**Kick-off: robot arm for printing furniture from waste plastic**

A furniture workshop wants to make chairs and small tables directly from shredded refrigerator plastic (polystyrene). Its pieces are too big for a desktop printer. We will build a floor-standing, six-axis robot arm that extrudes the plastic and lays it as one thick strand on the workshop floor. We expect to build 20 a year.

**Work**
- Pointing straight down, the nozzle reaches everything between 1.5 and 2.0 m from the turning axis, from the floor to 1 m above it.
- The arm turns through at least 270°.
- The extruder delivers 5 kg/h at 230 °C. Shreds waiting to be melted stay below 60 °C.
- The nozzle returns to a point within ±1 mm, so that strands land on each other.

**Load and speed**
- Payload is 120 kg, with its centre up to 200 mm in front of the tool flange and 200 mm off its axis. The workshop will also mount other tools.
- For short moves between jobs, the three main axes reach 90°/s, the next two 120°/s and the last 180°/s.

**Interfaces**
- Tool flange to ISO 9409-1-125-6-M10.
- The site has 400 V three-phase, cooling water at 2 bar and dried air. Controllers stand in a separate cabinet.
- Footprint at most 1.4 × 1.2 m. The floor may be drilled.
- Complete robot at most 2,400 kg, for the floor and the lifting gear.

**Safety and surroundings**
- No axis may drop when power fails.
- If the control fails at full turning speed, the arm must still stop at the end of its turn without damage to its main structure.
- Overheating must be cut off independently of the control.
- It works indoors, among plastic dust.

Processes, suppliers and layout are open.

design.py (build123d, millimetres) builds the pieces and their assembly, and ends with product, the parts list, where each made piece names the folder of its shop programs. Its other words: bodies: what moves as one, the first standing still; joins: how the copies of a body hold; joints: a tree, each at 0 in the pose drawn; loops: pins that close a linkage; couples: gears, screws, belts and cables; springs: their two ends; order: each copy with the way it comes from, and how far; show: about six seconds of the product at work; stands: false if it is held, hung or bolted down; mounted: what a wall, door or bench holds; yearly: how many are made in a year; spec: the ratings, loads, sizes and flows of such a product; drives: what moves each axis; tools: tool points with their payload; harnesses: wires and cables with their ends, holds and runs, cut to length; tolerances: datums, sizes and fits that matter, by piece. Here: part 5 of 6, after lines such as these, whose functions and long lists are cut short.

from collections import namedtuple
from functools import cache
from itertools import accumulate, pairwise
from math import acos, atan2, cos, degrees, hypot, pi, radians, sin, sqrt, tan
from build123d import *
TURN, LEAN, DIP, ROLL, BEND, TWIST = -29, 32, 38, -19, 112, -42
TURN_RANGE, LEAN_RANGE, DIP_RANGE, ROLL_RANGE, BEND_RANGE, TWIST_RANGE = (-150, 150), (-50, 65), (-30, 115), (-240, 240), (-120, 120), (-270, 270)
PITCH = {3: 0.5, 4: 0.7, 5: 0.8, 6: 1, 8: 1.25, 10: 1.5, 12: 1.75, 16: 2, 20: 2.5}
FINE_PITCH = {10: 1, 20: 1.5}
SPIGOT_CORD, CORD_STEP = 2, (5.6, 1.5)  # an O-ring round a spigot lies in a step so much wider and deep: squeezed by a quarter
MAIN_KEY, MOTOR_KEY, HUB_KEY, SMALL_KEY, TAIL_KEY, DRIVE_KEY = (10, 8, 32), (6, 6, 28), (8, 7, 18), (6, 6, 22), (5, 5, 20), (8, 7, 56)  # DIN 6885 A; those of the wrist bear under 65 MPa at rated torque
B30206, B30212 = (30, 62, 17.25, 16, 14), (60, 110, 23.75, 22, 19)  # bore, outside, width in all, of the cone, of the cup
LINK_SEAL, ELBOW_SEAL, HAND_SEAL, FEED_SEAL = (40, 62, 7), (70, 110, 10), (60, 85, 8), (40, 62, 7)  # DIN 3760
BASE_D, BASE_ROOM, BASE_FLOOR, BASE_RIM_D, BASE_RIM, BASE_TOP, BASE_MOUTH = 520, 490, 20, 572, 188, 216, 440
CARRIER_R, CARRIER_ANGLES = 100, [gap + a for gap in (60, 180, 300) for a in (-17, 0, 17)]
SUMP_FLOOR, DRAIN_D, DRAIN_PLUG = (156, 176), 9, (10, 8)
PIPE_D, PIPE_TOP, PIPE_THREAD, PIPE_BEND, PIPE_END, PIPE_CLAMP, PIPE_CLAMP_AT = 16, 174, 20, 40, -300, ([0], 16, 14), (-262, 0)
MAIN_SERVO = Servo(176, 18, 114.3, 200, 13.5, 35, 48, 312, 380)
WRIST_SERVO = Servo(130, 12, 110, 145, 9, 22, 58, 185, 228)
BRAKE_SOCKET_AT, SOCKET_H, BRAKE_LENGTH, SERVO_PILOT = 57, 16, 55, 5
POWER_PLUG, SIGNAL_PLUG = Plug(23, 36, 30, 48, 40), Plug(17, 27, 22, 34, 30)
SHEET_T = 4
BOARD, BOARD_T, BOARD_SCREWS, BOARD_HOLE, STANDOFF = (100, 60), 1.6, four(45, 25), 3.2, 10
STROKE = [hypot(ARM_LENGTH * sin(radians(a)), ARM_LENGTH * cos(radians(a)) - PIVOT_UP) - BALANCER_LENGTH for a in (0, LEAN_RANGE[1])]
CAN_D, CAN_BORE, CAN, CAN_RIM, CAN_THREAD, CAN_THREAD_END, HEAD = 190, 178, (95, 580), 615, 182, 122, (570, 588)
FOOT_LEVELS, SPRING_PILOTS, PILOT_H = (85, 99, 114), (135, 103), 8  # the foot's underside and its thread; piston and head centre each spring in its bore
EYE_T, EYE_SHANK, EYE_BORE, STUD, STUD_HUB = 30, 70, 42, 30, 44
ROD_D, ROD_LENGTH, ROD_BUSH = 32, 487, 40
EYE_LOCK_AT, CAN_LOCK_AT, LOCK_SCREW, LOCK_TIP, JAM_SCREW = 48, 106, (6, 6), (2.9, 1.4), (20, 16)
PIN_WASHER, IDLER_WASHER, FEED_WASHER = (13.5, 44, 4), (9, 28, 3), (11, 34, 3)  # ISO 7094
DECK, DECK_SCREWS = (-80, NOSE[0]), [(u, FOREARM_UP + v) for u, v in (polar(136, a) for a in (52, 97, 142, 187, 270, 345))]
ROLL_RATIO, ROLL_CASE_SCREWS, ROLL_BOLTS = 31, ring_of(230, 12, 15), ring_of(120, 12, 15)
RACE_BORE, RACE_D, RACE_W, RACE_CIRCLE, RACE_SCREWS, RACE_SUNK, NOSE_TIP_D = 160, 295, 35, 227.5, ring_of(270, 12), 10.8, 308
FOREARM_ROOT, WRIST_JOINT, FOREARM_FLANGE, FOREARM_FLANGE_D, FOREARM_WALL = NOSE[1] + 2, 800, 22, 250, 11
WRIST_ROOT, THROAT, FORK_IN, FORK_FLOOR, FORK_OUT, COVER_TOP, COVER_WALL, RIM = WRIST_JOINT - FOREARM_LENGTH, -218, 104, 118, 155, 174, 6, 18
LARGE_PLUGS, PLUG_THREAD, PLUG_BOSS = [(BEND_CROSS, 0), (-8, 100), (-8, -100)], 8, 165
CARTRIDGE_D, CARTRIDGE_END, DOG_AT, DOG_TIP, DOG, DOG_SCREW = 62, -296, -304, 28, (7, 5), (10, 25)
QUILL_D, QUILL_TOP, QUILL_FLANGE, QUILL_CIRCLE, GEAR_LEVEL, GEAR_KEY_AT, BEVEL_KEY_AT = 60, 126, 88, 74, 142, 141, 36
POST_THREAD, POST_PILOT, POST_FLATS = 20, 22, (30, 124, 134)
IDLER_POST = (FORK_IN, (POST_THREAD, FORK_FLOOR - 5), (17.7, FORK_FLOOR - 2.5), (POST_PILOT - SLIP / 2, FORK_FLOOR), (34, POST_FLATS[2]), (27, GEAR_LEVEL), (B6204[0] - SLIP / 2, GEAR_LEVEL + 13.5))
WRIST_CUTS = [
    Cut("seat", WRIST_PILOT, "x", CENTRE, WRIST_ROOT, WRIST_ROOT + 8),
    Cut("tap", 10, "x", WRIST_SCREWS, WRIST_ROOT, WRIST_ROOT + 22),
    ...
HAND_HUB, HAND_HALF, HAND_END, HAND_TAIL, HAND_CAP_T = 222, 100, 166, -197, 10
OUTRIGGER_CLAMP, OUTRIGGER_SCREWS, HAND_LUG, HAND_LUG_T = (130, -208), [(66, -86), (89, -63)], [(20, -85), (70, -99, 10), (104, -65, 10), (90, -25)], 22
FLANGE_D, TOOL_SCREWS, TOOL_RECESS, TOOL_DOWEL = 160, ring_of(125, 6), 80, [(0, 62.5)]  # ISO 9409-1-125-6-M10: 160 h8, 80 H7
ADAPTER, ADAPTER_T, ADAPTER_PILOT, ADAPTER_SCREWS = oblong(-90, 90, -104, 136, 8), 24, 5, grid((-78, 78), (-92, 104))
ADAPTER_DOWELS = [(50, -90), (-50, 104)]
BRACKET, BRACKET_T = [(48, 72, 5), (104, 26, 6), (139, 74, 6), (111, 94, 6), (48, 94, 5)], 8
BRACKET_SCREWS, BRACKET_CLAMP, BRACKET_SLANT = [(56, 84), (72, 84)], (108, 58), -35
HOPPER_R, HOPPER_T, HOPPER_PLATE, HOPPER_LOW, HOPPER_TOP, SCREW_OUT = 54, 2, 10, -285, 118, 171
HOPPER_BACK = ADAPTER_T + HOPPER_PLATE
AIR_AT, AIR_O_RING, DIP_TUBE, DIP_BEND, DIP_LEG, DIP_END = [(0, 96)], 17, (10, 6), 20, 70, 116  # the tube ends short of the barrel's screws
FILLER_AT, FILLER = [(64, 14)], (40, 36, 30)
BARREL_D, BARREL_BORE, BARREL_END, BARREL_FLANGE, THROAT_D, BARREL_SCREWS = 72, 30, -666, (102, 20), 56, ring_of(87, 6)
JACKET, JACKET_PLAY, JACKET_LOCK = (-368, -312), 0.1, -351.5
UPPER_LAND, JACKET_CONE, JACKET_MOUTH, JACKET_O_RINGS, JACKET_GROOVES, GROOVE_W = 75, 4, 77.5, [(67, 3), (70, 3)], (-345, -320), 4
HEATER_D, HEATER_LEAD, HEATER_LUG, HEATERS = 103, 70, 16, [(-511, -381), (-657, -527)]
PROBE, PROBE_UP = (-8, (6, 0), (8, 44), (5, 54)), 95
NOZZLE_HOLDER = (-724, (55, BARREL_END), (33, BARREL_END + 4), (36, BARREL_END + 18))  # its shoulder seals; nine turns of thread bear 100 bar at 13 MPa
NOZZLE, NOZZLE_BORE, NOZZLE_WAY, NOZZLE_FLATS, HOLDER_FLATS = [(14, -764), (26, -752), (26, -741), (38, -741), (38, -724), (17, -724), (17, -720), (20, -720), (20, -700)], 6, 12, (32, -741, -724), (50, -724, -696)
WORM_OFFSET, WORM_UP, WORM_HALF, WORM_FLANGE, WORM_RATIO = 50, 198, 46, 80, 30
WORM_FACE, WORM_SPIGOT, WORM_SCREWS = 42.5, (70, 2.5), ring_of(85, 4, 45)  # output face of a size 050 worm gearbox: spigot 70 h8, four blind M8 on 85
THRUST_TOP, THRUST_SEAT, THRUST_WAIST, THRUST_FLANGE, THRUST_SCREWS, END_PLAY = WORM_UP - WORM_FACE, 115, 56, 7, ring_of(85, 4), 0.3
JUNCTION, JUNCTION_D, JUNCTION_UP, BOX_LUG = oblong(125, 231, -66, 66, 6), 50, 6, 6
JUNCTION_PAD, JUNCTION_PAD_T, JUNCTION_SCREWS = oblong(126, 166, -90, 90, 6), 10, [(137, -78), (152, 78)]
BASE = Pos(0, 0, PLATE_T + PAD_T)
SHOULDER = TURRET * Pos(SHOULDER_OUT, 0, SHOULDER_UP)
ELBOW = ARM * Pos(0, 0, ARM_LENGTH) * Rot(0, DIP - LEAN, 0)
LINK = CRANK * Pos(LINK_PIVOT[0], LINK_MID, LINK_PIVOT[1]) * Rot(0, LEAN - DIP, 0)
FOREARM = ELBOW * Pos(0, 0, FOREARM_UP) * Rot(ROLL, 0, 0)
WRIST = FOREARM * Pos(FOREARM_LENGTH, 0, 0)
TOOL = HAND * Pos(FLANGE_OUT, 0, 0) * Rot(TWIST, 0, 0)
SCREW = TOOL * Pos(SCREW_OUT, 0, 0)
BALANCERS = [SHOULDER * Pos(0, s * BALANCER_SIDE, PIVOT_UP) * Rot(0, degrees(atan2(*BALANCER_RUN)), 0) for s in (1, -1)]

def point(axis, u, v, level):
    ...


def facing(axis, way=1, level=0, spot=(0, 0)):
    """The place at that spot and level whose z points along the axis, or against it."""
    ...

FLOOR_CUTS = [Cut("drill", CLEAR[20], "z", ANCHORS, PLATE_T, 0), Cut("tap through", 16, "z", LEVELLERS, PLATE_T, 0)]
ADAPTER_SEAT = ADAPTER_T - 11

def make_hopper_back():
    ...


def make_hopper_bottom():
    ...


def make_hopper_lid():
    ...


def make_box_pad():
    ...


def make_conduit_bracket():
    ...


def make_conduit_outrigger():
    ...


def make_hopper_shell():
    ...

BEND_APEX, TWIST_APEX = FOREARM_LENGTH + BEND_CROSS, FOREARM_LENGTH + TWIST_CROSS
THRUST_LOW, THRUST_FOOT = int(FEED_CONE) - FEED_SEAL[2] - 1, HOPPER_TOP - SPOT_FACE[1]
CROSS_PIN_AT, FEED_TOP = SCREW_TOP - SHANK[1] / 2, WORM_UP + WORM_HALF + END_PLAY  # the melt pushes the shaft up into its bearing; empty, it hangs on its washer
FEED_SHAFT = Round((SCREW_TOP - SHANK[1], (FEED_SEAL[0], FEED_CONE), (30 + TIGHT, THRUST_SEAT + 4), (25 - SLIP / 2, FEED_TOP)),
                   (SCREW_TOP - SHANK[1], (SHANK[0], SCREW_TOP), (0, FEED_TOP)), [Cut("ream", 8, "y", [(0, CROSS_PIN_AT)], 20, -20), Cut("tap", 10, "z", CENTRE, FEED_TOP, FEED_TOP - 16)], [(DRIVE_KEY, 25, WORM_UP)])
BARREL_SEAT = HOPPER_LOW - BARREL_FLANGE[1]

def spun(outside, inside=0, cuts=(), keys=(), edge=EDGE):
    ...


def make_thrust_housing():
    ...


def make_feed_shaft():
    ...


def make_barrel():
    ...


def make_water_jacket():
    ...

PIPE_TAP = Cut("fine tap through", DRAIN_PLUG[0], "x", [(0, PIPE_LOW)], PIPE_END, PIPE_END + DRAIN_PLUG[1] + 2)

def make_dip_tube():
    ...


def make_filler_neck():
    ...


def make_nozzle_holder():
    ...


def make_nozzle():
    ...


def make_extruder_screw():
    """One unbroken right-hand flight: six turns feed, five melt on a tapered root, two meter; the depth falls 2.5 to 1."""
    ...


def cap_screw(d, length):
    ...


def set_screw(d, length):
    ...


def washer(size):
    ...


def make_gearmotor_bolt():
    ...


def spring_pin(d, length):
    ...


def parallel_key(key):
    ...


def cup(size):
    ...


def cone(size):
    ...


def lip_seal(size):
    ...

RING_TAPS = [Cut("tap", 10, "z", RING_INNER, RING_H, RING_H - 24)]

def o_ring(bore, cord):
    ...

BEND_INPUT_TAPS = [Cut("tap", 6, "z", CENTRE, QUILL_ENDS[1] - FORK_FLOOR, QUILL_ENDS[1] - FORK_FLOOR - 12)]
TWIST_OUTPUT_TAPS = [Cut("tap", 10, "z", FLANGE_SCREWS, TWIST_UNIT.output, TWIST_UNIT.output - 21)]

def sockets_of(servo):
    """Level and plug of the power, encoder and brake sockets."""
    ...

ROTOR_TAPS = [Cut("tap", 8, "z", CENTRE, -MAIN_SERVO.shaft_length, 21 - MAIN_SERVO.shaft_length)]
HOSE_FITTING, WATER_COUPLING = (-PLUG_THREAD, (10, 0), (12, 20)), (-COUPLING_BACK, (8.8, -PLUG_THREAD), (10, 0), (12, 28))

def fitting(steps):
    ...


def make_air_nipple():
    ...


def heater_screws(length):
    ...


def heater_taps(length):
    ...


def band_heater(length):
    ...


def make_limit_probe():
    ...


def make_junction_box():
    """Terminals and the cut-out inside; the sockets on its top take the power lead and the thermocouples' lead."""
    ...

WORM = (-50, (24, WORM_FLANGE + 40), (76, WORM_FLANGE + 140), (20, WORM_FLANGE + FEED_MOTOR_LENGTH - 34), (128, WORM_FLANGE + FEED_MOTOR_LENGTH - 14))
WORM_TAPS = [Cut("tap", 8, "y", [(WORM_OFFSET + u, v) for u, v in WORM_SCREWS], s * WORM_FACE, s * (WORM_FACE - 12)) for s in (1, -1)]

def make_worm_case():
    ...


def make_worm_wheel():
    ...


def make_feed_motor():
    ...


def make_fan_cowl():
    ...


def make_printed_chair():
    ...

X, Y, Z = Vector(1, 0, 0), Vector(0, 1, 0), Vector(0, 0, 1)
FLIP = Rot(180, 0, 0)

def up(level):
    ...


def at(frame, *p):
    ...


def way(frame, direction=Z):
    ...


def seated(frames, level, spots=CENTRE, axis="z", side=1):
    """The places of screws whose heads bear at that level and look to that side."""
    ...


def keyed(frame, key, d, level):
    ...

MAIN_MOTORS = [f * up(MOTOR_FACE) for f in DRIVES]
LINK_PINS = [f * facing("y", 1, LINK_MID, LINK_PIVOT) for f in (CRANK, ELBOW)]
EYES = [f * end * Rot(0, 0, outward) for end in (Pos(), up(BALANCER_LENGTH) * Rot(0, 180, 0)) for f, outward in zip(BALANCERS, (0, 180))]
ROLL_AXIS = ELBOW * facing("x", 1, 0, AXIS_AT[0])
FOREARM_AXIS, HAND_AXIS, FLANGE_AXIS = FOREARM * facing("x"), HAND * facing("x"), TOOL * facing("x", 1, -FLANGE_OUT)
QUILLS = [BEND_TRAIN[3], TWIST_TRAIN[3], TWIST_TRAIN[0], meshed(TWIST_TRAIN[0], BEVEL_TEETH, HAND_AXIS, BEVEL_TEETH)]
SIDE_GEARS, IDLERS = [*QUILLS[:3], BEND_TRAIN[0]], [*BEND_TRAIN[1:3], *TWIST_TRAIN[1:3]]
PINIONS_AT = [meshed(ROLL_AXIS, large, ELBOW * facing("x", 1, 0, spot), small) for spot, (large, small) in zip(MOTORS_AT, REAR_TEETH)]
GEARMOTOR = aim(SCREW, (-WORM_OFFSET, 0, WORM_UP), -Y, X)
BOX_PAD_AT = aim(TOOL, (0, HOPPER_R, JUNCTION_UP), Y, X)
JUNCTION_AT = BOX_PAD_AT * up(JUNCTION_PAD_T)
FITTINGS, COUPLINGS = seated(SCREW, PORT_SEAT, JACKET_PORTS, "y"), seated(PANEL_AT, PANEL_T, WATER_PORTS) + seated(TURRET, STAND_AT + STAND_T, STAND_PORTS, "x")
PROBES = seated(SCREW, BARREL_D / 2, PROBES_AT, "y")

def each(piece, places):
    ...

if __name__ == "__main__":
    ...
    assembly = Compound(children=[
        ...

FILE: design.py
        *each(cap_screw(10, 30), seated(TOOL, ADAPTER_SEAT, TOOL_SCREWS, "x")),  # Tool screw
        TOOL * facing("x", 1, -BRACKET_T) * make_conduit_bracket(),  # Conduit bracket-1
        HAND_AXIS * up(HAND_END) * make_conduit_outrigger(),  # Conduit outrigger-1
        *each(cap_screw(6, 20), seated(TOOL, -BRACKET_T, BRACKET_SCREWS, "x", -1) + seated(HAND_AXIS, HAND_END + BRACKET_T, OUTRIGGER_SCREWS)),  # Bracket screw
        TOOL * Pos(ADAPTER_T / 2, 0, ADAPTER[2][1]) * make_air_nipple(),  # Air nipple-1
        TOOL * facing("x", 1, ADAPTER_T) * make_hopper_back(),  # Hopper back-1
        TOOL * up(HOPPER_LOW) * make_hopper_bottom(),  # Hopper bottom-1
        TOOL * make_dip_tube(),  # Dip tube-1
        TOOL * make_hopper_shell(),  # Hopper shell-1
        TOOL * up(HOPPER_TOP - HOPPER_PLATE) * make_hopper_lid(),  # Hopper lid-1
        TOOL * Pos(*FILLER_AT[0], HOPPER_TOP) * make_filler_neck(),  # Filler neck-1
        BOX_PAD_AT * make_box_pad(),  # Box pad-1
        *each(cap_screw(8, 30), seated(TOOL, HOPPER_BACK, ADAPTER_SCREWS, "x")),  # Hopper screw
        *each(spun((0, (8, 20))), seated(TOOL, ADAPTER_T - 11, ADAPTER_DOWELS, "x")),  # Hopper dowel
        TOOL * facing("x", 1, ADAPTER_T - CORD_STEP[1] / 2, AIR_AT[0]) * o_ring(AIR_O_RING, SPIGOT_CORD),  # Air O-ring-1
        SCREW * make_barrel(),  # Barrel-1
        *each(cap_screw(6, 30), seated(SCREW, BARREL_SEAT, BARREL_SCREWS, side=-1)),  # Barrel screw
        SCREW * make_water_jacket(),  # Water jacket-1
        SCREW * up(JACKET_GROOVES[0]) * o_ring(*JACKET_O_RINGS[0]),  # Jacket O-ring-1
        SCREW * up(JACKET_GROOVES[1]) * o_ring(*JACKET_O_RINGS[1]),  # Upper jacket O-ring-1
        SCREW * facing("y", 1, BARREL_D / 2 + 12, (0, JACKET_LOCK)) * set_screw(6, 12),  # Jacket screw-1
        *each(fitting(HOSE_FITTING), FITTINGS),  # Hose fitting
        *each(band_heater(HEATERS[1][1] - HEATERS[1][0]), [SCREW * up(low) for low, _ in HEATERS]),  # Long heater
        *each(cap_screw(6, 30), [p for low, high in HEATERS for p in seated(SCREW * up(low), HEATER_LUG, heater_screws(high - low), "x")]),  # Heater screw
        *each(make_limit_probe(), PROBES),  # Limit probe
        SCREW * make_nozzle_holder(),  # Nozzle holder-1
        SCREW * make_nozzle(),  # Nozzle-1
        SCREW * make_extruder_screw(),  # Extruder screw-1
        SCREW * make_feed_shaft(),  # Feed shaft-1
        SCREW * facing("y", 1, -18, (0, CROSS_PIN_AT)) * spring_pin(8, 36),  # Cross pin-1
        keyed(SCREW, *FEED_SHAFT.keys[0]) * parallel_key(DRIVE_KEY),  # Drive key-1
        SCREW * up(FEED_TOP) * washer(FEED_WASHER),  # Feed washer-1
        SCREW * up(FEED_TOP + FEED_WASHER[2]) * cap_screw(10, 16),  # Feed shaft screw-1
        SCREW * make_thrust_housing(),  # Thrust housing-1
        SCREW * up(THRUST_SEAT) * FLIP * cup(B30206),  # Thrust bearing cup-1
        SCREW * up(THRUST_SEAT) * FLIP * cone(B30206),  # Thrust bearing cone-1
        SCREW * up(THRUST_LOW + 1 + FEED_SEAL[2]) * FLIP * lip_seal(FEED_SEAL),  # Feed seal-1
        GEARMOTOR * make_worm_case(),  # Worm case-1
        SCREW * up(WORM_UP) * make_worm_wheel(),  # Worm wheel-1
        GEARMOTOR * make_feed_motor(),  # Feed motor-1
        GEARMOTOR * spun(WORM),  # Feed rotor-1
        GEARMOTOR * make_fan_cowl(),  # Fan cowl-1
        *each(cap_screw(8, 16), seated(SCREW, THRUST_FOOT + THRUST_FLANGE, THRUST_SCREWS)),  # Thrust housing screw
        *each(make_gearmotor_bolt(), seated(SCREW, THRUST_TOP - THRUST_FLANGE, WORM_SCREWS, side=-1)),  # Gearmotor bolt
        JUNCTION_AT * make_junction_box(),  # Junction box-1
        *each(cap_screw(6, 12), seated(JUNCTION_AT, BOX_LUG, JUNCTION_SCREWS)),  # Junction box screw
        Pos() * make_printed_chair(),  # Printed chair-1
    ])

# ---- Product
S235, S355, C45, ALLOY, GEAR_STEEL, BEARING_STEEL = "mild steel S235", "structural steel S355", "steel C45", "alloy steel 42CrMo4", "case-hardening steel 16MnCr5", "bearing steel 100Cr6"
IRON, DUCTILE, A356, ALUMINIUM, STAINLESS = "cast iron", "ductile iron", "aluminium A356", "aluminium 6061-T6", "stainless steel 304"  # A356 is aged to T6
WHITE, BLACK, DARK, RED, BLACK_PLASTIC = "#f4f2ea paint", "#17181b paint", "#4c4e4e paint", "#c42840 plastic", "black plastic"
BLACKENED, GROUND, BARE = "blackened steel", "ground steel", "stainless steel"
SLEWING_RING = "sealed crossed roller bearing, bolted, 410 x 510 x 45"
ROLL_BEARING = "bolted crossed roller bearing 160 x 295 x 35, static 173 kN"
EYE_BEARING = "spherical plain bearing GE 30 UK-2RS, 30 x 47 x 22, sealed, PTFE-lined, dynamic 65 kN"
MAIN_REDUCER = "two-stage cycloidal reducer, size 500, 325 across, 185 to 1, 4900 N m, with main bearings and lip seal"
TURN_REDUCER = "two-stage cycloidal reducer, size 500, 325 across, 185 to 1, 4900 N m, component type without main bearings, with lip seal"  # the slewing ring alone carries the turret
ROLL_REDUCER = "hollow cycloidal reducer, size 100, 31 to 1, 980 N m, component type without main bearings, with lip seal"  # the roll bearing alone carries the forearm
BEND_REDUCER = "cycloidal reducer, size 80, 41 to 1, 784 N m, with crossed roller bearing and lip seal"
TWIST_REDUCER = "cycloidal reducer, size 40, 41 to 1, 412 N m, with crossed roller bearing and lip seal"
MAIN_MOTOR = "AC servo motor 400 V 4.5 kW, 30 N m to 1400 rpm, 3000 rpm at most, with 90 V brake, absolute encoder and thermal protector"
WRIST_MOTOR = "AC servo motor 400 V 1.6 kW, 8 N m to 1900 rpm, 3000 rpm at most, with 90 V brake, absolute encoder and thermal protector"
FEED_DRIVE = "worm gearbox 30 to 1, size 050, with IEC 80 induction motor 400 V 0.55 kW, 1400 rpm"
BULKHEAD_SOCKET = "heavy-duty bulkhead socket, size 24 B, modular insert, 500 V 40 A"


def made(folder, material, finish, threads=()):
    return {"folder": folder, "material": material, "finish": finish, **({"threads": threads} if threads else {})}


def bought(name, material, finish, grams, threads=()):
    return {"bought": name, "material": material, "finish": finish, "grams": grams, **({"threads": threads} if threads else {})}


def thread(male, d, pitch, a, b, axis="z", spot=(0, 0)):
    return [{"male": male, "d": d, "pitch": pitch, "from": list(point(axis, *spot, a)), "to": list(point(axis, *spot, b))}]


def tapped(cuts):
    return [t for c in cuts for spot in c.spots for t in thread(False, c.d, (FINE_PITCH if "fine" in c.kind else PITCH)[c.d], c.mouth, c.floor, c.axis, spot)]


def socket_threads(servo, *sockets):
    return [t for level, plug in (sockets_of(servo)[k] for k in sockets) for t in thread(True, plug.thread, 1, servo.square / 2, servo.square / 2 + SOCKET_H, "x", (0, level))]


PIECES = {
    "Floor plate": made("floor_plate", S235, DARK, tapped(FLOOR_CUTS[1:])),
    "Foot pad": made("foot_pad", S235, DARK),
    "Anchor stud": {"bought": "ROD M20x75"},  # the 170 mm that are bonded into the floor are left off
    "Anchor nut": {"bought": "ISO4032 M20"},
    "Levelling stud": {"bought": "ROD M16x105"},
    "Levelling nut": {"bought": "ISO4032 M16"},
    "Base": made("base", IRON, BLACK),
    "Base bolt": {"bought": "ISO4762 M20x70", "finish": BLACKENED},
    "Foot dowel": {"bought": "ISO2338 16x60"},
    "Drain pipe": made("drain_pipe", S235, BLACKENED, thread(True, PIPE_D, PITCH[PIPE_D], PIPE_TOP, PIPE_TOP - PIPE_THREAD) + tapped([PIPE_TAP])),
    "Pipe clamp": bought("split pipe clamp 16 mm, DIN 3015", "PP", BLACK_PLASTIC, 16),
    "Pipe clamp screw": {"bought": "ISO4762 M6x35", "finish": BLACKENED},
    "Drain plug": bought("taper screw plug DIN906 M10x1, steel, hexagon socket 5", "steel", BLACKENED, 4, thread(True, 10, FINE_PITCH[10], 0, -DRAIN_PLUG[1])),
    "Glide sheet": made("glide_sheet", "acetal (POM)", "white plastic"),
    "Glide sheet washer": bought("large washer ISO 7093 6.4 x 18 x 1.6", "steel", BLACKENED, 3),
    "Glide sheet screw": {"bought": "ISO4762 M6x12", "finish": BLACKENED},
    "Loop clamp": bought("split cable clamp 38 mm, DIN 3015", "PP", BLACK_PLASTIC, 50),
    "Loop clamp screw": {"bought": "ISO4762 M6x60", "finish": BLACKENED},
    "Connector panel": made("connector_panel", S235, BLACK),
    "Panel screw": {"bought": "ISO4762 M6x16", "finish": BLACKENED},
    "Base socket": bought(BULKHEAD_SOCKET, "aluminium", "grey paint", 380),
    "Socket stand": made("socket_stand", S235, "zinc steel"),
    "Stand screw": {"bought": "ISO4762 M8x20", "finish": BLACKENED},
    "Turret socket": bought(BULKHEAD_SOCKET, "aluminium", "grey paint", 380),
    "Socket screw": {"bought": "ISO4762 M4x8", "finish": BLACKENED},
    "Water coupling": bought("bulkhead water coupling M10x1 for hose 6 x 4", "brass", "brass", 22, thread(True, 10, FINE_PITCH[10], 0, -PLUG_THREAD)),
    "Buffer": bought("polyurethane stop buffer 46 x 28, stud M10", "rubber", "black rubber", 75, thread(True, 10, 1.5, 0, -11)),
    "Block buffer": bought("polyurethane block buffer 50 x 86 x 64 on a steel foot", "rubber", "black rubber", 420),
    "Buffer screw": {"bought": "ISO4762 M8x20", "finish": BLACKENED},
    "Stop screw": {"bought": "ISO4762 M20x65", "finish": BLACKENED},
    "Stop block": made("stop_block", C45, BLACK),
    "Crush tube": made("crush_tube", S355, BLACKENED),
    "Crush tube screw": {"bought": "ISO4762 M8x16", "finish": BLACKENED},
    "Lock washer": bought("serrated lock washer DIN 6798 A 6.4", "spring steel", "zinc steel", 0.4),
    "Earth lug": bought("crimped earth lug DIN 46234 6-6", "copper", "tin", 1.7),
    "Earth screw": {"bought": "ISO4762 M6x10", "finish": BLACKENED},
    "Slewing outer ring": bought(SLEWING_RING, BEARING_STEEL, "#5a6078 paint", 10500),
    "Slewing inner ring": bought(SLEWING_RING, BEARING_STEEL, GROUND, 10500, tapped(RING_TAPS)),
    "Ring screw": {"bought": "ISO4762 M10x40", "finish": BLACKENED},
    "Turn table": made("turn_table", S355, WHITE),
    "Table screw": {"bought": "ISO4762 M10x40", "finish": BLACKENED},
    "Turret dowel": {"bought": "ISO2338 12x30"},
    "Stop lug": made("stop_lug", C45, WHITE),
    "Lug screw": {"bought": "ISO4762 M12x50", "finish": BLACKENED},
    "Lug dowel": bought("hardened dowel pin ISO 8734 16 m6 x 40", BEARING_STEEL, GROUND, 63),
    "Loop hanger": made("loop_hanger", "acetal (POM)", BLACK_PLASTIC),
    "Hanger screw": {"bought": "ISO4762 M6x40", "finish": BLACKENED},
    "Riser grommet": bought("split cable bush 42 x 38", "rubber NBR", "black rubber", 14),
    "Turn reducer case": bought(TURN_REDUCER, ALLOY, BLACKENED, 14500),
    "Turn reducer carrier": bought(TURN_REDUCER, ALLOY, GROUND, 35000),
    "Turn reducer pinion": bought(TURN_REDUCER, ALLOY, GROUND, 580),
    "Main reducer case": bought(MAIN_REDUCER, ALLOY, BLACKENED, 14500),
    "Main reducer carrier": bought(MAIN_REDUCER, ALLOY, GROUND, 37000),
    "Main reducer pinion": bought(MAIN_REDUCER, ALLOY, GROUND, 580),
    "Carrier bolt": {"bought": "ISO4762 M16x130", "finish": BLACKENED},
    "Carrier O-ring": bought("O-ring 224 x 3", "rubber NBR", "black rubber", 6),
    "Case O-ring": bought("O-ring 264 x 3", "rubber NBR", "black rubber", 7),
    "Motor mount": made("motor_mount", C45, WHITE),
    "Case screw": {"bought": "ISO4762 M12x70", "finish": BLACKENED},
    "Grease nipple": bought("grease nipple DIN 71412 A M6", "steel", "zinc steel", 3, thread(True, 6, 1, 0, -5)),
    "Outlet plug": {"bought": "ISO4026 M6x6"},
    "Main servo O-ring": bought("O-ring 114 x 2", "rubber NBR", "black rubber", 1.4),
    "Main servo stator": bought(MAIN_MOTOR, "steel", BLACK, 20500, socket_threads(MAIN_SERVO, 0, 2)),
    "Main servo rotor": bought(MAIN_MOTOR, "steel", "steel", 8500, tapped(ROTOR_TAPS)),
    "Main servo brake": bought(MAIN_MOTOR, "steel", "zinc steel", 4500),
    "Main servo encoder": bought(MAIN_MOTOR, "aluminium", "aluminium", 300),
    "Main servo cap": bought(MAIN_MOTOR, "PC", RED, 300, socket_threads(MAIN_SERVO, 1)),
    "Main key": bought("parallel key DIN 6885 A 10 x 8 x 32", C45, "steel", 19),
    "Pinion screw": {"bought": "ISO4762 M8x40", "finish": BLACKENED},
    "Turret": made("turret", DUCTILE, WHITE),
    "Turret screw": {"bought": "ISO4762 M12x40", "finish": BLACKENED},
    "Hood screw": {"bought": "ISO4762 M10x16", "finish": BLACKENED},
    "Bridge grommet": bought("split cable bush 34 x 26", "rubber NBR", "black rubber", 12),
    "Entry plate": made("entry_plate", S235, WHITE),
    "Entry plate screw": {"bought": "ISO4762 M8x16", "finish": BLACKENED},
    "Entry plug": bought("hexagon socket screw plug DIN 908 M10x1", "steel", "zinc steel", 7, thread(True, 10, FINE_PITCH[10], 0, -PLUG_THREAD)),
    "Cable entry": bought("split cable entry frame with strain relief, 17 mm", "PA6", BLACK_PLASTIC, 110),
    "Cable entry screw": {"bought": "ISO4762 M4x20", "finish": BLACKENED},
    "Hatch": made("hatch", S235, WHITE),
    "Hatch screw": {"bought": "ISO4762 M6x16", "finish": BLACKENED},
    "Battery box": bought("battery box with four D cells, 6 V", "ABS", BLACK_PLASTIC, 720),
    "Battery box screw": {"bought": "ISO4762 M4x10", "finish": BLACKENED},
    "Standoff": bought("hexagon standoff M3 x 10, male and female", "brass", "brass", 2, thread(True, 3, 0.5, 0, -SHEET_T) + thread(False, 3, 0.5, STANDOFF, STANDOFF - 6)),
    "Backup board": made("backup_board", "FR4", "green plastic"),
    "Board screw": {"bought": "ISO4762 M3x6", "finish": BLACKENED},
    "Lower arm": made("lower_arm", DUCTILE, WHITE),
    "Arm clamp": bought("split cable clamp 26 mm, DIN 3015", "PP", BLACK_PLASTIC, 28),
    "Arm clamp screw": {"bought": "ISO4762 M6x45", "finish": BLACKENED},
    "Supply clamp": bought("split cable clamp 26 mm, DIN 3015", "PP", BLACK_PLASTIC, 28),
    "Supply clamp screw": {"bought": "ISO4762 M6x45", "finish": BLACKENED},
    "Conduit gland": bought("split conduit gland plate, 3 x 26 mm", "PA6", BLACK_PLASTIC, 50),
    "Gland screw": {"bought": "ISO4762 M6x25", "finish": BLACKENED},
    "Crank": made("crank", DUCTILE, WHITE),
    "Outer weight": made("outer_weight", IRON, WHITE),
    "Inner weight": made("inner_weight", IRON, WHITE),
    "Weight bolt": {"bought": "ISO4762 M20x240", "finish": BLACKENED},
    "Rear link": made("rear_link", DUCTILE, WHITE),
    "Link bearing cup": bought("taper roller bearing 30206, 30 x 62 x 17.25", BEARING_STEEL, GROUND, 80),
    "Link bearing cone": bought("taper roller bearing 30206, 30 x 62 x 17.25", BEARING_STEEL, GROUND, 150),
    "Link seal": bought("rotary shaft seal 40 x 62 x 7, type A", "rubber NBR", "black rubber", 18),
    "Link spacer": made("link_spacer", C45, BLACKENED),
    "Link shim": made("link_shim", STAINLESS, BARE),
    "Link pin": made("link_pin", ALLOY, BLACKENED),
    "Link pin screw": {"bought": "ISO4762 M6x20", "finish": BLACKENED},
    "Elbow housing": made("elbow_housing", A356, WHITE),
    "Elbow bearing cup": bought("taper roller bearing 30212, 60 x 110 x 23.75", BEARING_STEEL, GROUND, 290),
    "Elbow bearing cone": bought("taper roller bearing 30212, 60 x 110 x 23.75", BEARING_STEEL, GROUND, 590),
    "Elbow seal": bought("rotary shaft seal 70 x 110 x 10, type A", "rubber NBR", "black rubber", 70),
    "Grease disc": made("grease_disc", C45, BLACKENED),
    "Elbow shim": made("elbow_shim", STAINLESS, BARE),
    "Elbow pin": made("elbow_pin", ALLOY, BLACKENED),
    "Elbow pin screw": {"bought": "ISO4762 M8x20", "finish": BLACKENED},
    "Top pad bolt": {"bought": "ISO4762 M12x16", "finish": BLACKENED},
    "Side pad bolt": {"bought": "ISO4762 M12x12", "finish": BLACKENED},
    "Tail pad bolt": {"bought": "ISO4762 M12x12", "finish": BLACKENED},

    "Conduit clamp": bought("split conduit clamp, 3 x 26 mm", "PP", BLACK_PLASTIC, 55),
    "Conduit clamp screw": {"bought": "ISO4762 M6x45", "finish": BLACKENED},
    "Balancer can": made("balancer_can", S235, WHITE, thread(False, CAN_THREAD, 2, CAN[0], CAN_THREAD_END)),
    "Can head": made("can_head", S235, WHITE),
    "Can foot": made("can_foot", S355, WHITE, thread(True, CAN_THREAD, 2, *FOOT_LEVELS[1:]) + thread(True, 20, 2.5, EYE_SHANK - STUD, EYE_SHANK - 5)),
    "Rod bush": bought("sintered bronze flanged bush 32 x 40 x 25", "sintered bronze", "bronze", 88),
    "Balancer rod": made("balancer_rod", C45, "chrome", thread(True, 20, 2.5, 0, STUD - 5) + thread(True, 20, 2.5, ROD_LENGTH - STUD + 5, ROD_LENGTH)),
    "Balancer piston": made("balancer_piston", C45, BLACKENED),
    "Guide band": {**bought("piston guide strip 9.6 x 1.5, bronze-filled, cut to length", "PTFE", "brown plastic", 24), "flexible": True},
    "Outer spring": made("outer_spring", "spring steel", BLACKENED),
    "Inner spring": made("inner_spring", "spring steel", BLACKENED),
    "Balancer eye": made("balancer_eye", C45, WHITE),
    "Eye bearing outer": bought(EYE_BEARING, BEARING_STEEL, BLACKENED, 72),
    "Eye bearing inner": bought(EYE_BEARING, BEARING_STEEL, "chrome", 80),
    "Lock screw": bought("set screw with brass tip M6 x 6", "steel", BLACKENED, 1, thread(True, LOCK_SCREW[0], PITCH[6], LOCK_TIP[1], LOCK_SCREW[1])),
    "Jam screw": {"bought": "ISO4026 M20x16"},
    "Balancer pin": made("balancer_pin", ALLOY, BLACKENED),
    "Pin washer": bought("large washer ISO 7094 M12", "steel", BLACKENED, 43),
    "Pivot bolt": {"bought": "ISO4762 M12x100", "finish": BLACKENED},
    "Eye screw": {"bought": "ISO4762 M12x25", "finish": BLACKENED},
    "Roll reducer case": bought(ROLL_REDUCER, ALLOY, BLACKENED, 5200),
    "Roll reducer output": bought(ROLL_REDUCER, ALLOY, GROUND, 12500),
    "Roll reducer input": bought(ROLL_REDUCER, ALLOY, GROUND, 2500),
    "Roll case screw": {"bought": "ISO4762 M10x35", "finish": BLACKENED},
    "Roll case O-ring": bought("O-ring 205 x 2", "rubber NBR", "black rubber", 2.6),
    "Output O-ring": bought("O-ring 140 x 3", "rubber NBR", "black rubber", 4),
    "Pilot O-ring": bought("O-ring 90 x 3", "rubber NBR", "black rubber", 2.6),
    "Roll bearing outer": bought(ROLL_BEARING, BEARING_STEEL, GROUND, 6200),
    "Roll bearing inner": bought(ROLL_BEARING, BEARING_STEEL, GROUND, 5200),
    "Roll bearing screw": {"bought": "ISO4762 M10x45", "finish": BLACKENED},
    "Forearm": made("forearm", A356, WHITE),
    "Forearm bolt": {"bought": "ISO4762 M12x110", "finish": BLACKENED},
    "Roll wheel": made("roll_wheel", GEAR_STEEL, "steel"),
    "Bend wheel": made("bend_wheel", GEAR_STEEL, "steel"),
    "Twist wheel": made("twist_wheel", GEAR_STEEL, "steel"),
    "Roll circlip": {**bought("shaft circlip DIN 471 60 x 2", "spring steel", BLACKENED, 13), "flexible": True},
    "Bend circlip": {**bought("shaft circlip DIN 471 30 x 1.5", "spring steel", BLACKENED, 3), "flexible": True},
    "Roll pinion": made("roll_pinion", GEAR_STEEL, "steel"),
    "Bend pinion": made("bend_pinion", GEAR_STEEL, "steel"),
    "Twist pinion": made("twist_pinion", GEAR_STEEL, "steel"),
    "Motor deck": made("motor_deck", ALUMINIUM, WHITE),  # it lies metal to metal on flange sealant, which is not drawn
    "Deck dowel": {"bought": "ISO2338 10x20"},
    "Wrist servo O-ring": bought("O-ring 110 x 2", "rubber NBR", "black rubber", 1.4),
    "Deck screw": {"bought": "ISO4762 M8x25", "finish": BLACKENED},
    "Wrist servo stator": bought(WRIST_MOTOR, "steel", BLACK, 6800, socket_threads(WRIST_SERVO, 0)),
    "Wrist servo rotor": bought(WRIST_MOTOR, "steel", "steel", 2300),
    "Wrist servo brake": bought(WRIST_MOTOR, "steel", "zinc steel", 2000),
    "Wrist servo encoder": bought(WRIST_MOTOR, "aluminium", "aluminium", 300),
    "Wrist servo cap": bought(WRIST_MOTOR, "PC", RED, 150, socket_threads(WRIST_SERVO, 1)),
    "Set screw": {"bought": "ISO4026 M6x6"},
    "Motor key": bought("parallel key DIN 6885 A 6 x 6 x 28", C45, "steel", 8),
    "Main servo screw": {"bought": "ISO4762 M12x35", "finish": BLACKENED},
    "Wrist servo screw": {"bought": "ISO4762 M8x30", "finish": BLACKENED},
    "Power plug": bought("angled M23 power plug, 6 pins, 630 V 28 A", "zinc", BLACK, 190, thread(False, POWER_PLUG.thread, 1, -12, 0)),
    "Signal plug": bought("angled M17 plug, 8 pins, 160 V", "zinc", BLACK, 85, thread(False, SIGNAL_PLUG.thread, 1, -12, 0)),
    "Bend shaft tail": made("bend_shaft_tail", S355, "steel"),
    "Bend shaft tube": made("bend_shaft_tube", S355, "steel"),
    "Bend shaft nose": made("bend_shaft_nose", S355, "steel"),
    "Twist shaft tail": made("twist_shaft_tail", S355, "steel"),
    "Twist shaft tube": made("twist_shaft_tube", S355, "steel"),
    "Twist shaft nose": made("twist_shaft_nose", S355, "steel"),
    "Bend tail bearing outer": bought("deep groove ball bearing 6807-2RS C3", BEARING_STEEL, GROUND, 18),
    "Bend tail bearing inner": bought("deep groove ball bearing 6807-2RS C3", BEARING_STEEL, GROUND, 12),
    "Bend nose bearing outer": bought("deep groove ball bearing 6306-2RS C3", BEARING_STEEL, GROUND, 252),
    "Bend nose bearing inner": bought("deep groove ball bearing 6306-2RS C3", BEARING_STEEL, GROUND, 98),
    "Twist tail bearing outer": bought("deep groove ball bearing 6201-2RS C3", BEARING_STEEL, GROUND, 27),
    "Twist tail bearing inner": bought("deep groove ball bearing 6201-2RS C3", BEARING_STEEL, GROUND, 10),
    "Tail washer": bought("large washer ISO 7093 5.3 x 15 x 1.2", "steel", BLACKENED, 1.5),
    "Tail screw": {"bought": "ISO4762 M5x10", "finish": BLACKENED},
    "Twist nose bearing outer": bought("deep groove ball bearing 6204-2RS C3", BEARING_STEEL, GROUND, 79),
    "Twist nose bearing inner": bought("deep groove ball bearing 6204-2RS C3", BEARING_STEEL, GROUND, 31),
    "Bearing cartridge": made("bearing_cartridge", C45, BLACKENED),
    "Cartridge circlip": {**bought("bore circlip DIN 472 47 x 1.75", "spring steel", BLACKENED, 7), "flexible": True},
    "Cartridge screw": bought("dog-point set screw ISO 4028 M10 x 25", "steel", BLACKENED, 11, thread(True, DOG_SCREW[0], PITCH[10], DOG[1], DOG_SCREW[1])),
    "Bearing retainer": made("bearing_retainer", S235, BLACKENED),
    "Retainer screw": {"bought": "ISO4762 M6x16", "finish": BLACKENED},
    "Centring ring": made("centring_ring", ALUMINIUM, "aluminium"),
    "Wrist fork": made("wrist_fork", A356, WHITE, tapped(cut for cut in WRIST_CUTS if cut[:2] == ("fine tap through", POST_THREAD))),
    "Wrist screw": {"bought": "ISO4762 M10x40", "finish": BLACKENED},
    "Crown screw": {"bought": "ISO4762 M12x16", "finish": BLACKENED},
    "Quill sleeve": made("quill_sleeve", C45, BLACKENED),
    "Quill shaft": made("quill_shaft", ALLOY, "steel"),
    "Quill bearing outer": bought("deep groove ball bearing 6204-2RS C3", BEARING_STEEL, GROUND, 79),
    "Quill bearing inner": bought("deep groove ball bearing 6204-2RS C3", BEARING_STEEL, GROUND, 31),
    "Mitre gear": bought("hardened mitre bevel gear, module 2, 28 teeth, bore 20 with keyway", GEAR_STEEL, "steel", 235),
    "Hollow mitre gear": bought("hardened mitre bevel gear, module 2, 28 teeth, bore 30 with a stopped keyway 8 wide in the hub", GEAR_STEEL, "steel", 235),
    "Small key": bought("parallel key DIN 6885 A 6 x 6 x 22", C45, "steel", 6),
    "Tail key": bought("parallel key DIN 6885 A 5 x 5 x 20", C45, "steel", 4),
    "Hub key": bought("parallel key DIN 6885 A 8 x 7 x 18", C45, "steel", 7),
    "Side gear": made("side_gear", GEAR_STEEL, "steel"),
    "Gear washer": bought("mudguard washer 6.4 x 25 x 2", "steel", BLACKENED, 7),
    "Gear screw": {"bought": "ISO4762 M6x12", "finish": BLACKENED},
    "Large idler": made("large_idler", GEAR_STEEL, "steel"),
    "Small idler": made("small_idler", GEAR_STEEL, "steel"),
    "Idler post": made("idler_post", C45, BLACKENED, thread(True, POST_THREAD, FINE_PITCH[POST_THREAD], IDLER_POST[0], IDLER_POST[1][1])),
    "Idler bearing outer": bought("deep groove ball bearing 6204-2RS C3", BEARING_STEEL, GROUND, 79),
    "Idler bearing inner": bought("deep groove ball bearing 6204-2RS C3", BEARING_STEEL, GROUND, 31),
    "Idler circlip": {**bought("bore circlip DIN 472 47 x 1.75", "spring steel", BLACKENED, 7), "flexible": True},
    "Idler washer": bought("large washer ISO 7094 M8", "steel", BLACKENED, 13),
    "Idler screw": {"bought": "ISO4762 M8x16", "finish": BLACKENED},
    "Bend reducer case": bought(BEND_REDUCER, ALLOY, BLACKENED, 4000),
    "Bend reducer output": bought(BEND_REDUCER, ALLOY, GROUND, 8500),
    "Bend reducer input": bought(BEND_REDUCER, ALLOY, GROUND, 700, tapped(BEND_INPUT_TAPS)),
    "Bend case O-ring": bought("O-ring 185 x 2", "rubber NBR", "black rubber", 2.3),
    "Bend case screw": {"bought": "ISO4762 M8x25", "finish": BLACKENED},
    "Bend bolt": {"bought": "ISO4762 M10x90", "finish": BLACKENED},
    "Large gasket": made("large_gasket", "rubber NBR", "light grey rubber"),
    "Small gasket": made("small_gasket", "rubber NBR", "light grey rubber"),
    "Large cover": made("large_cover", A356, WHITE),
    "Plug ring": bought("flat sealing ring DIN 7603 10 x 14 x 1", "aluminium", "aluminium", 0.2),
    "Cover plug": bought("hexagon socket screw plug DIN 908 M10x1", "steel", WHITE, 7, thread(True, 10, FINE_PITCH[10], 0, -PLUG_THREAD)),
    "Small cover": made("small_cover", A356, WHITE),
    "Cover screw": {"bought": "ISO4762 M6x20", "finish": WHITE},
    "Wrist body": made("wrist_body", A356, BLACK),
    "Body plug": bought("hexagon socket screw plug DIN 908 M10x1", "steel", BLACKENED, 7, thread(True, 10, FINE_PITCH[10], 0, -PLUG_THREAD)),
    "Body bearing outer": bought("deep groove ball bearing 6912-2RS C3", BEARING_STEEL, GROUND, 120),
    "Body bearing inner": bought("deep groove ball bearing 6912-2RS C3", BEARING_STEEL, GROUND, 80),
    "Body seal": bought("rotary shaft seal 60 x 85 x 8, type A", "rubber NBR", "black rubber", 35),
    "Wrist body cap": made("wrist_body_cap", ALUMINIUM, BLACK),
    "Cap O-ring": bought("O-ring 86 x 2", "rubber NBR", "black rubber", 1.1),
    "Body cap screw": {"bought": "ISO4762 M6x16", "finish": BLACKENED},
    "Quill screw": {"bought": "ISO4762 M6x20", "finish": BLACKENED},
    "Twist reducer case": bought(TWIST_REDUCER, ALLOY, BLACK, 5000),
    "Twist reducer output": bought(TWIST_REDUCER, ALLOY, GROUND, 4200, tapped(TWIST_OUTPUT_TAPS)),
    "Twist reducer input": bought(TWIST_REDUCER, ALLOY, GROUND, 430),
    "Twist case O-ring": bought("O-ring 126 x 2", "rubber NBR", "black rubber", 1.6),
    "Twist case screw": {"bought": "ISO4762 M8x65", "finish": BLACKENED},
    "Tool flange": made("tool_flange", C45, "zinc steel"),
    "Flange screw": {"bought": "ISO4762 M10x25", "finish": BLACKENED},
    "Tool dowel": {"bought": "ISO2338 10x20"},
    "Tool adapter": made("tool_adapter", C45, "zinc steel"),
    "Tool screw": {"bought": "ISO4762 M10x30", "finish": BLACKENED},
    "Conduit bracket": made("conduit_bracket", STAINLESS, BARE),
    "Conduit outrigger": made("conduit_outrigger", STAINLESS, BARE),
    "Bracket screw": {"bought": "ISO4762 M6x20", "finish": BLACKENED},
    "Air nipple": bought("quick coupling nipple M10", "steel", BLACKENED, 50, thread(True, 10, 1.5, 0, -10)),
    "Hopper back": made("hopper_back", STAINLESS, BARE),
    "Hopper bottom": made("hopper_bottom", STAINLESS, BARE),
    "Hopper shell": made("hopper_shell", STAINLESS, BARE),
    "Hopper lid": made("hopper_lid", STAINLESS, BARE),
    "Filler neck": made("filler_neck", STAINLESS, BARE),
    "Dip tube": made("dip_tube", STAINLESS, BARE),
    "Box pad": made("box_pad", STAINLESS, BARE),
    "Hopper screw": {"bought": "ISO4762 M8x30"},
    "Hopper dowel": {"bought": "ISO2338 8x20"},
    "Air O-ring": bought("O-ring 17 x 2", "rubber NBR", "black rubber", 0.2),
    "Barrel": made("barrel", ALLOY, "steel", thread(False, 36, 1.5, BARREL_END, NOZZLE_HOLDER[3][1])),  # the bore is nitrided
    "Barrel screw": {"bought": "ISO4762 M6x30", "finish": BLACKENED},
    "Water jacket": made("water_jacket", STAINLESS, BARE),
    "Jacket O-ring": bought("O-ring 67 x 3", "rubber FKM", "black rubber", 3),
    "Upper jacket O-ring": bought("O-ring 70 x 3", "rubber FKM", "black rubber", 3),
    "Jacket screw": {"bought": "ISO4026 M6x12"},
    "Hose fitting": bought("push-in fitting M10x1, taper thread, for hose 6 x 4", "brass", "nickel", 18, thread(True, 10, FINE_PITCH[10], 0, -PLUG_THREAD)),
    "Long heater": bought("clamping band heater 72 x 130, 230 V 1000 W, with type J thermocouple on a lead of its own", STAINLESS, BARE, 1500, tapped(heater_taps(HEATERS[1][1] - HEATERS[1][0]))),
    "Heater screw": {"bought": "ISO4762 M6x30", "finish": BLACKENED},
    "Limit probe": bought("screw-in type J thermocouple M6, 400 C, with lead", STAINLESS, BARE, 22, thread(True, 6, PITCH[6], 0, PROBE[0])),
    "Nozzle holder": made("nozzle_holder", ALLOY, BLACKENED, thread(True, 36, 1.5, NOZZLE_HOLDER[2][1], NOZZLE_HOLDER[3][1]) + thread(False, 20, 1.5, NOZZLE_HOLDER[0], NOZZLE[-1][1])),
    "Nozzle": made("nozzle", "brass C360", "bronze", thread(True, 20, 1.5, NOZZLE[-2][1], NOZZLE[-1][1])),
    "Extruder screw": made("extruder_screw", ALLOY, "chrome"),
    "Feed shaft": made("feed_shaft", C45, "steel"),
    "Cross pin": bought("heavy spring pin ISO 8752 8 x 36", "spring steel", BLACKENED, 8),
    "Drive key": bought("parallel key DIN 6885 A 8 x 7 x 56", C45, "steel", 24),
    "Feed washer": bought("large washer ISO 7094 M10", "steel", BLACKENED, 19),
    "Feed shaft screw": {"bought": "ISO4762 M10x16", "finish": BLACKENED},
    "Thrust housing": made("thrust_housing", C45, BLACKENED),
    "Thrust bearing cup": bought("taper roller bearing 30206 for thrust, 30 x 62 x 17.25", BEARING_STEEL, GROUND, 80),
    "Thrust bearing cone": bought("taper roller bearing 30206 for thrust, 30 x 62 x 17.25", BEARING_STEEL, GROUND, 150),
    "Feed seal": bought("rotary shaft seal 40 x 62 x 7, type A, FKM", "rubber FKM", "black rubber", 18),
    "Worm case": bought(FEED_DRIVE, "aluminium", "#55544c paint", 2300, tapped(WORM_TAPS)),
    "Worm wheel": bought(FEED_DRIVE, "bronze", "bronze", 1100),
    "Feed motor": bought(FEED_DRIVE, "aluminium", "#9aa39a paint", 6200),
    "Feed rotor": bought(FEED_DRIVE, "steel", "steel", 3300),
    "Fan cowl": bought(FEED_DRIVE, "steel", "#cfcacb paint", 290),
    "Thrust housing screw": {"bought": "ISO4762 M8x16", "finish": BLACKENED},
    "Gearmotor bolt": {"bought": "ISO4017 M8x16", "finish": BLACKENED},
    "Junction box": bought("terminal box 400 V with a two-pole overheat cut-out, 280 C, reset by hand, for two type J limit probes; an M23 socket and an M12 socket with type J contacts", "aluminium", BLACK, 900),
    "Junction box screw": {"bought": "ISO4762 M6x12", "finish": BLACKENED},
    "Printed chair": {**bought("chair being printed, recycled polystyrene", "HIPS", "#c9cccb plastic", 9000), "prop": True},
}


def named(*items):
    """Copies by name: "Hatch" is Hatch-1, ("Foot pad", 3) is Foot pad-3, ("Standoff", 1, 4) are Standoff-1 to Standoff-4."""
    items = [(item, 1) if isinstance(item, str) else item for item in items]
    return [item[0] if item[0][0] == "@" else f"{item[0]}-{k}" for item in items for k in range(item[1], item[-1] + 1)]


def lot(piece, size, number):
    """The first, second or third set of so many copies."""
    return piece, size * (number - 1) + 1, size * number


def servo_case(kind, n):
    return [(f"{kind} servo {part}", n) for part in ("stator", "brake", "encoder", "cap")]


def gearing(part, n):
    return (f"Turn reducer {part}", 1) if n == 1 else (f"Main reducer {part}", n - 1)


def main_rotor(n):
    return named(("Main servo rotor", n), ("Main key", n), gearing("pinion", n), ("Pinion screw", n))


def quill(n):
    return [("Quill shaft", n), ("Quill bearing inner", n), ("Quill bearing inner", n + 4), ("Mitre gear", n), ("Small key", n), ("Small key", n + 4), ("Gear washer", n), ("Gear screw", n)]


def side_gear(n):
    return [("Side gear", n), ("Gear washer", n + 4), ("Gear screw", n + 4)]


def earth_set(n):
    return [("Lock washer", n), ("Earth lug", n), ("Earth screw", n)]


def link_pivot(n):
    return [("Link pin", n), lot("Link pin screw", 4, n), ("Link spacer", n), ("Link shim", n), lot("Link bearing cone", 2, n)]


WRIST_AXES, SIDES = ("Roll", "Bend", "Twist"), {"right": 1, "left": 2}
IDLER_COPIES = named("Large idler", ("Small idler", 1, 3))
HOPPER = ["Hopper back", "Hopper bottom", "Hopper shell", "Hopper lid", "Filler neck", "Dip tube", "Box pad"]
BODIES = {
    "base": [],
    "turret": named("Slewing inner ring", "Turn table", ("Table screw", 1, 12), "Stop lug", ("Lug screw", 1, 3), "Loop hanger", ("Hanger screw", 1, 2), "Riser grommet", "Turn reducer case",
                    ("Main reducer case", 1, 2), ("Loop clamp", 2), ("Loop clamp screw", 3, 4), ("Turret dowel", 1, 2), ("Lug dowel", 1, 2), ("Eye bearing inner", 1, 2), ("Entry plug", 1, 2),
                    "Socket stand", ("Stand screw", 1, 2), ("Turret socket", 1, 2), ("Socket screw", 9, 16), ("Water coupling", 3, 4),
                    ("Case O-ring", 1, 3), ("Motor mount", 1, 3), ("Case screw", 1, 48), ("Grease nipple", 1, 3), ("Outlet plug", 1, 3), ("Main servo O-ring", 1, 3),
                    *(c for n in (1, 2, 3) for c in servo_case("Main", n)), ("Main servo screw", 1, 12),
                    "Turret", ("Turret screw", 1, 16), "Buffer", ("Block buffer", 1, 2), ("Buffer screw", 1, 4), "Hood screw",
                    "Bridge grommet", ("Entry plate", 1, 2), ("Entry plate screw", 1, 8), ("Cable entry", 1, 2), ("Cable entry screw", 1, 4), "Hatch",
                    ("Hatch screw", 1, 4), "Battery box", ("Battery box screw", 1, 2), ("Standoff", 1, 4), "Backup board", ("Board screw", 1, 4), ("Balancer pin", 1, 2), ("Pin washer", 1, 2),
                    ("Pivot bolt", 1, 2), ("Power plug", 1, 3), ("Signal plug", 1, 3), ("Signal plug", 7, 9)),
    "lower arm": named("Lower arm", gearing("carrier", 2), lot("Carrier bolt", len(CARRIER_ANGLES), 2), "Arm clamp", ("Arm clamp screw", 1, 2), "Conduit gland", ("Gland screw", 1, 2), ("Elbow pin", 1, 2),
                       ("Elbow shim", 1, 2), ("Elbow pin screw", 1, 12), ("Elbow bearing cone", 1, 2), ("Pin washer", 3, 4), ("Eye screw", 1, 2), ("Eye bearing inner", 3, 4),
                       ("Block buffer", 3), ("Buffer screw", 5, 6), ("Drain plug", 2), ("Carrier O-ring", 2)),
    "crank": named("Crank", gearing("carrier", 3), lot("Carrier bolt", len(CARRIER_ANGLES), 3), "Outer weight", "Inner weight", ("Weight bolt", 1, 6), *link_pivot(1), ("Drain plug", 3), ("Carrier O-ring", 3)),
    "rear link": named("Rear link", ("Link bearing cup", 1, 4), ("Link seal", 1, 4), ("Grease nipple", 7, 8)),
    "elbow housing": named("Elbow housing", ("Grease disc", 1, 2), ("Elbow bearing cup", 1, 2), ("Elbow seal", 1, 2), *link_pivot(2), ("Top pad bolt", 1, 4), ("Side pad bolt", 1, 8), ("Tail pad bolt", 1, 8), "Conduit clamp",
                           ("Conduit clamp screw", 1, 2), "Roll reducer case", ("Roll case screw", 1, 12), "Motor deck", ("Deck screw", 1, 6), ("Grease nipple", 4, 6), "Twist tail bearing outer",
                           ("Outlet plug", 4), ("Deck dowel", 1, 2), ("Supply clamp", 1, 2), ("Supply clamp screw", 1, 4), ("Wrist servo O-ring", 1, 3),
                           "Roll case O-ring", "Roll bearing outer", ("Roll bearing screw", 1, len(RACE_SCREWS)), ("Grease nipple", 9),
                           *(c for n in (1, 2, 3) for c in servo_case("Wrist", n)), ("Wrist servo screw", 1, 12), ("Power plug", 4, 6), ("Signal plug", 4, 6)),
    "forearm": named("Roll reducer output", "Forearm", ("Forearm bolt", 1, len(ROLL_BOLTS)), "Centring ring", "Wrist fork", ("Wrist screw", 1, 8), ("Crown screw", 1, 3), "Bend nose bearing outer",
                     "Twist nose bearing outer", "Bearing retainer", ("Retainer screw", 1, 3), ("Quill sleeve", 1, 3), ("Quill screw", 1, 12), ("Quill bearing outer", 1, 3), ("Quill bearing outer", 5, 7),
                     ("Idler post", 1, 4), ("Idler bearing inner", 1, 4), ("Idler washer", 1, 4), ("Idler screw", 1, 4), "Bend reducer case", ("Bend case screw", 1, 12), "Large cover", "Small cover",
                     "Large gasket", "Small gasket", ("Cover screw", 1, 15), ("Plug ring", 1, 9), ("Cover plug", 1, 9), "Body bearing inner", "Bearing cartridge", "Cartridge screw",
                     ("Supply clamp", 3), ("Supply clamp screw", 5, 6), "Roll bearing inner", "Output O-ring", "Pilot O-ring", "Bend case O-ring", "Cartridge circlip"),
    "wrist body": named("Wrist body", "Bend reducer output", ("Bend bolt", 1, 6), "Body bearing outer", "Body seal", "Cap O-ring", "Wrist body cap", ("Body cap screw", 1, 4), ("Quill sleeve", 4),
                        lot("Quill screw", 4, 4), ("Quill bearing outer", 4), ("Quill bearing outer", 8), "Twist reducer case", ("Twist case screw", 1, 8), ("Plug ring", 10, 11), ("Body plug", 1, 2),
                        "Conduit outrigger", ("Bracket screw", 3, 4), ("Supply clamp", 4), ("Supply clamp screw", 7, 8), ("Output O-ring", 2), "Twist case O-ring"),
    "extruder": named("Twist reducer output", "Tool flange", ("Flange screw", 1, 6), "Tool dowel", "Tool adapter", ("Tool screw", 1, 6), "Air nipple", *HOPPER, ("Hopper screw", 1, 4), ("Hopper dowel", 1, 2),
                      "Air O-ring", "Water jacket", "Jacket O-ring", "Upper jacket O-ring", "Jacket screw", ("Hose fitting", 1, 2), "Conduit bracket", ("Bracket screw", 1, 2), ("Supply clamp", 5), ("Supply clamp screw", 9, 10),
                      "Barrel", ("Barrel screw", 1, 6), ("Long heater", 1, 2), ("Heater screw", 1, 4), "Nozzle holder", "Nozzle", "Thrust housing", "Thrust bearing cup", "Feed seal", "Worm case",
                      "Feed motor", "Fan cowl", ("Thrust housing screw", 1, 4), ("Gearmotor bolt", 1, 4), ("Limit probe", 1, 2), "Junction box", ("Junction box screw", 1, 2), *earth_set(2)),
    "screw": named("Extruder screw", "Feed shaft", "Cross pin", "Drive key", "Thrust bearing cone", "Worm wheel", "Feed washer", "Feed shaft screw"),
    "feed rotor": named("Feed rotor"),
    "turn rotor": main_rotor(1),
    "shoulder rotor": main_rotor(2),
    "elbow rotor": main_rotor(3),
    **{f"{axis.lower()} rotor": named(("Wrist servo rotor", n), ("Motor key", n), f"{axis} pinion", ("Set screw", n)) for n, axis in enumerate(WRIST_AXES, 1)},
    "roll input": named("Roll reducer input", "Roll wheel", "Hub key", "Roll circlip", "Bend tail bearing outer"),
    "bend shaft": named("Bend shaft tail", "Bend shaft tube", "Bend shaft nose", "Bend wheel", ("Bend circlip", 1, 2), ("Hub key", 2, 3), "Hollow mitre gear", "Bend tail bearing inner", "Bend nose bearing inner"),
    "twist shaft": named("Twist shaft tail", "Twist shaft tube", "Twist shaft nose", "Twist wheel", ("Small key", 10), "Tail key", ("Mitre gear", 5), ("Gear washer", 9), ("Gear screw", 9),
                         "Twist tail bearing inner", "Twist nose bearing inner", "Tail washer", "Tail screw"),
    "bend quill": named(*quill(1), *side_gear(1)),
    "twist quill": named(*quill(2), *side_gear(2)),
    "centre quill": named(*quill(3), *side_gear(3)),
    "twist input": named(*quill(4), "Twist reducer input"),
    "bend input": named("Bend reducer input", ("Small key", 9), *side_gear(4)),
    **{f"idler {n}": [copy, f"Idler bearing outer-{n}", f"Idler circlip-{n}"] for n, copy in enumerate(IDLER_COPIES, 1)},
    **{f"{side} can": named(*((piece, n) for piece in ("Balancer can", "Can head", "Can foot", "Rod bush", "Balancer eye", "Eye bearing outer", "Outer spring", "Inner spring", "Lock screw")), ("Lock screw", n + 4))
       for side, n in SIDES.items()},
    **{f"{side} rod": named(("Balancer rod", n), ("Balancer piston", n), ("Guide band", n), ("Balancer eye", n + 2), ("Eye bearing outer", n + 2), ("Lock screw", n + 2), ("Jam screw", n))
       for side, n in SIDES.items()},
}


def hinge(name, on, moves, frame, axis=Z, limits=None, pose=0):
    return {"name": name, "type": "hinge", "on": on, "moves": moves, "at": at(frame), "axis": way(frame, axis), **({"range": [a - pose for a in limits]} if limits else {})}


def spindle(name, on, frame):
    return hinge(name, on, name, frame)


def slide(name, on, frame):
    return {"name": name, "type": "slide", "on": on, "moves": name, "at": at(frame, 0, 0, HEAD[0]), "axis": way(frame), "range": STROKE}


JOINTS = [
    hinge("turn", "base", "turret", BASE * up(BASE_TOP), Z, TURN_RANGE, TURN),
    hinge("shoulder", "turret", "lower arm", SHOULDER, Y, LEAN_RANGE, LEAN),
    hinge("elbow", "turret", "crank", SHOULDER, Y, DIP_RANGE, DIP),
    hinge("elbow pivot", "lower arm", "elbow housing", ELBOW, Y),
    hinge("link pivot", "crank", "rear link", LINK, Y),
    hinge("roll", "elbow housing", "forearm", FOREARM * Pos(FOREARM_ROOT, 0, 0), X, ROLL_RANGE, ROLL),
    hinge("bend", "forearm", "wrist body", WRIST, Z, BEND_RANGE, BEND),
    hinge("twist", "wrist body", "extruder", TOOL, X, TWIST_RANGE, TWIST),
    spindle("screw", "extruder", SCREW * up(THRUST_SEAT)),
    spindle("feed rotor", "extruder", GEARMOTOR),
    *(spindle(f"{axis} rotor", "turret", frame) for axis, frame in zip(("turn", "shoulder", "elbow"), MAIN_MOTORS)),
    *(spindle(f"{axis.lower()} rotor", "elbow housing", frame * up(DECK[0])) for axis, frame in zip(WRIST_AXES, PINIONS_AT)),
    spindle("roll input", "elbow housing", ROLL_AXIS),
    spindle("bend shaft", "forearm", ROLL_AXIS * up(BEND_APEX)),
    spindle("twist shaft", "forearm", ROLL_AXIS * up(TWIST_APEX)),
    *(spindle(f"{name} quill", "forearm", frame * up(FORK_IN)) for name, frame in zip(("bend", "twist", "centre"), QUILLS)),
    *(spindle(f"idler {n}", "forearm", frame * up(GEAR_LEVEL)) for n, frame in enumerate(IDLERS, 1)),
    spindle("bend input", "forearm", WRIST * up(FORK_FLOOR)),
    spindle("twist input", "wrist body", QUILLS[3] * up(FORK_IN)),
    *(joint for side, frame in zip(SIDES, BALANCERS) for joint in (
        hinge(f"{side} can", "turret", f"{side} can", frame, Y), slide(f"{side} rod", f"{side} can", frame))),
]
LOOPS = [{"between": ["rear link", "elbow housing"], "at": at(LINK_PINS[1]), "axis": way(SHOULDER, Y)},
         *({"between": [f"{side} rod", "lower arm"], "at": at(frame), "axis": way(SHOULDER, Y)} for side, frame in zip(SIDES, EYES[2:]))]


def couple(follows, drive, ratio, follower, driver, **more):
    return {"follows": follows, "drive": drive, "ratio": ratio, "between": named(follower, driver), **more}
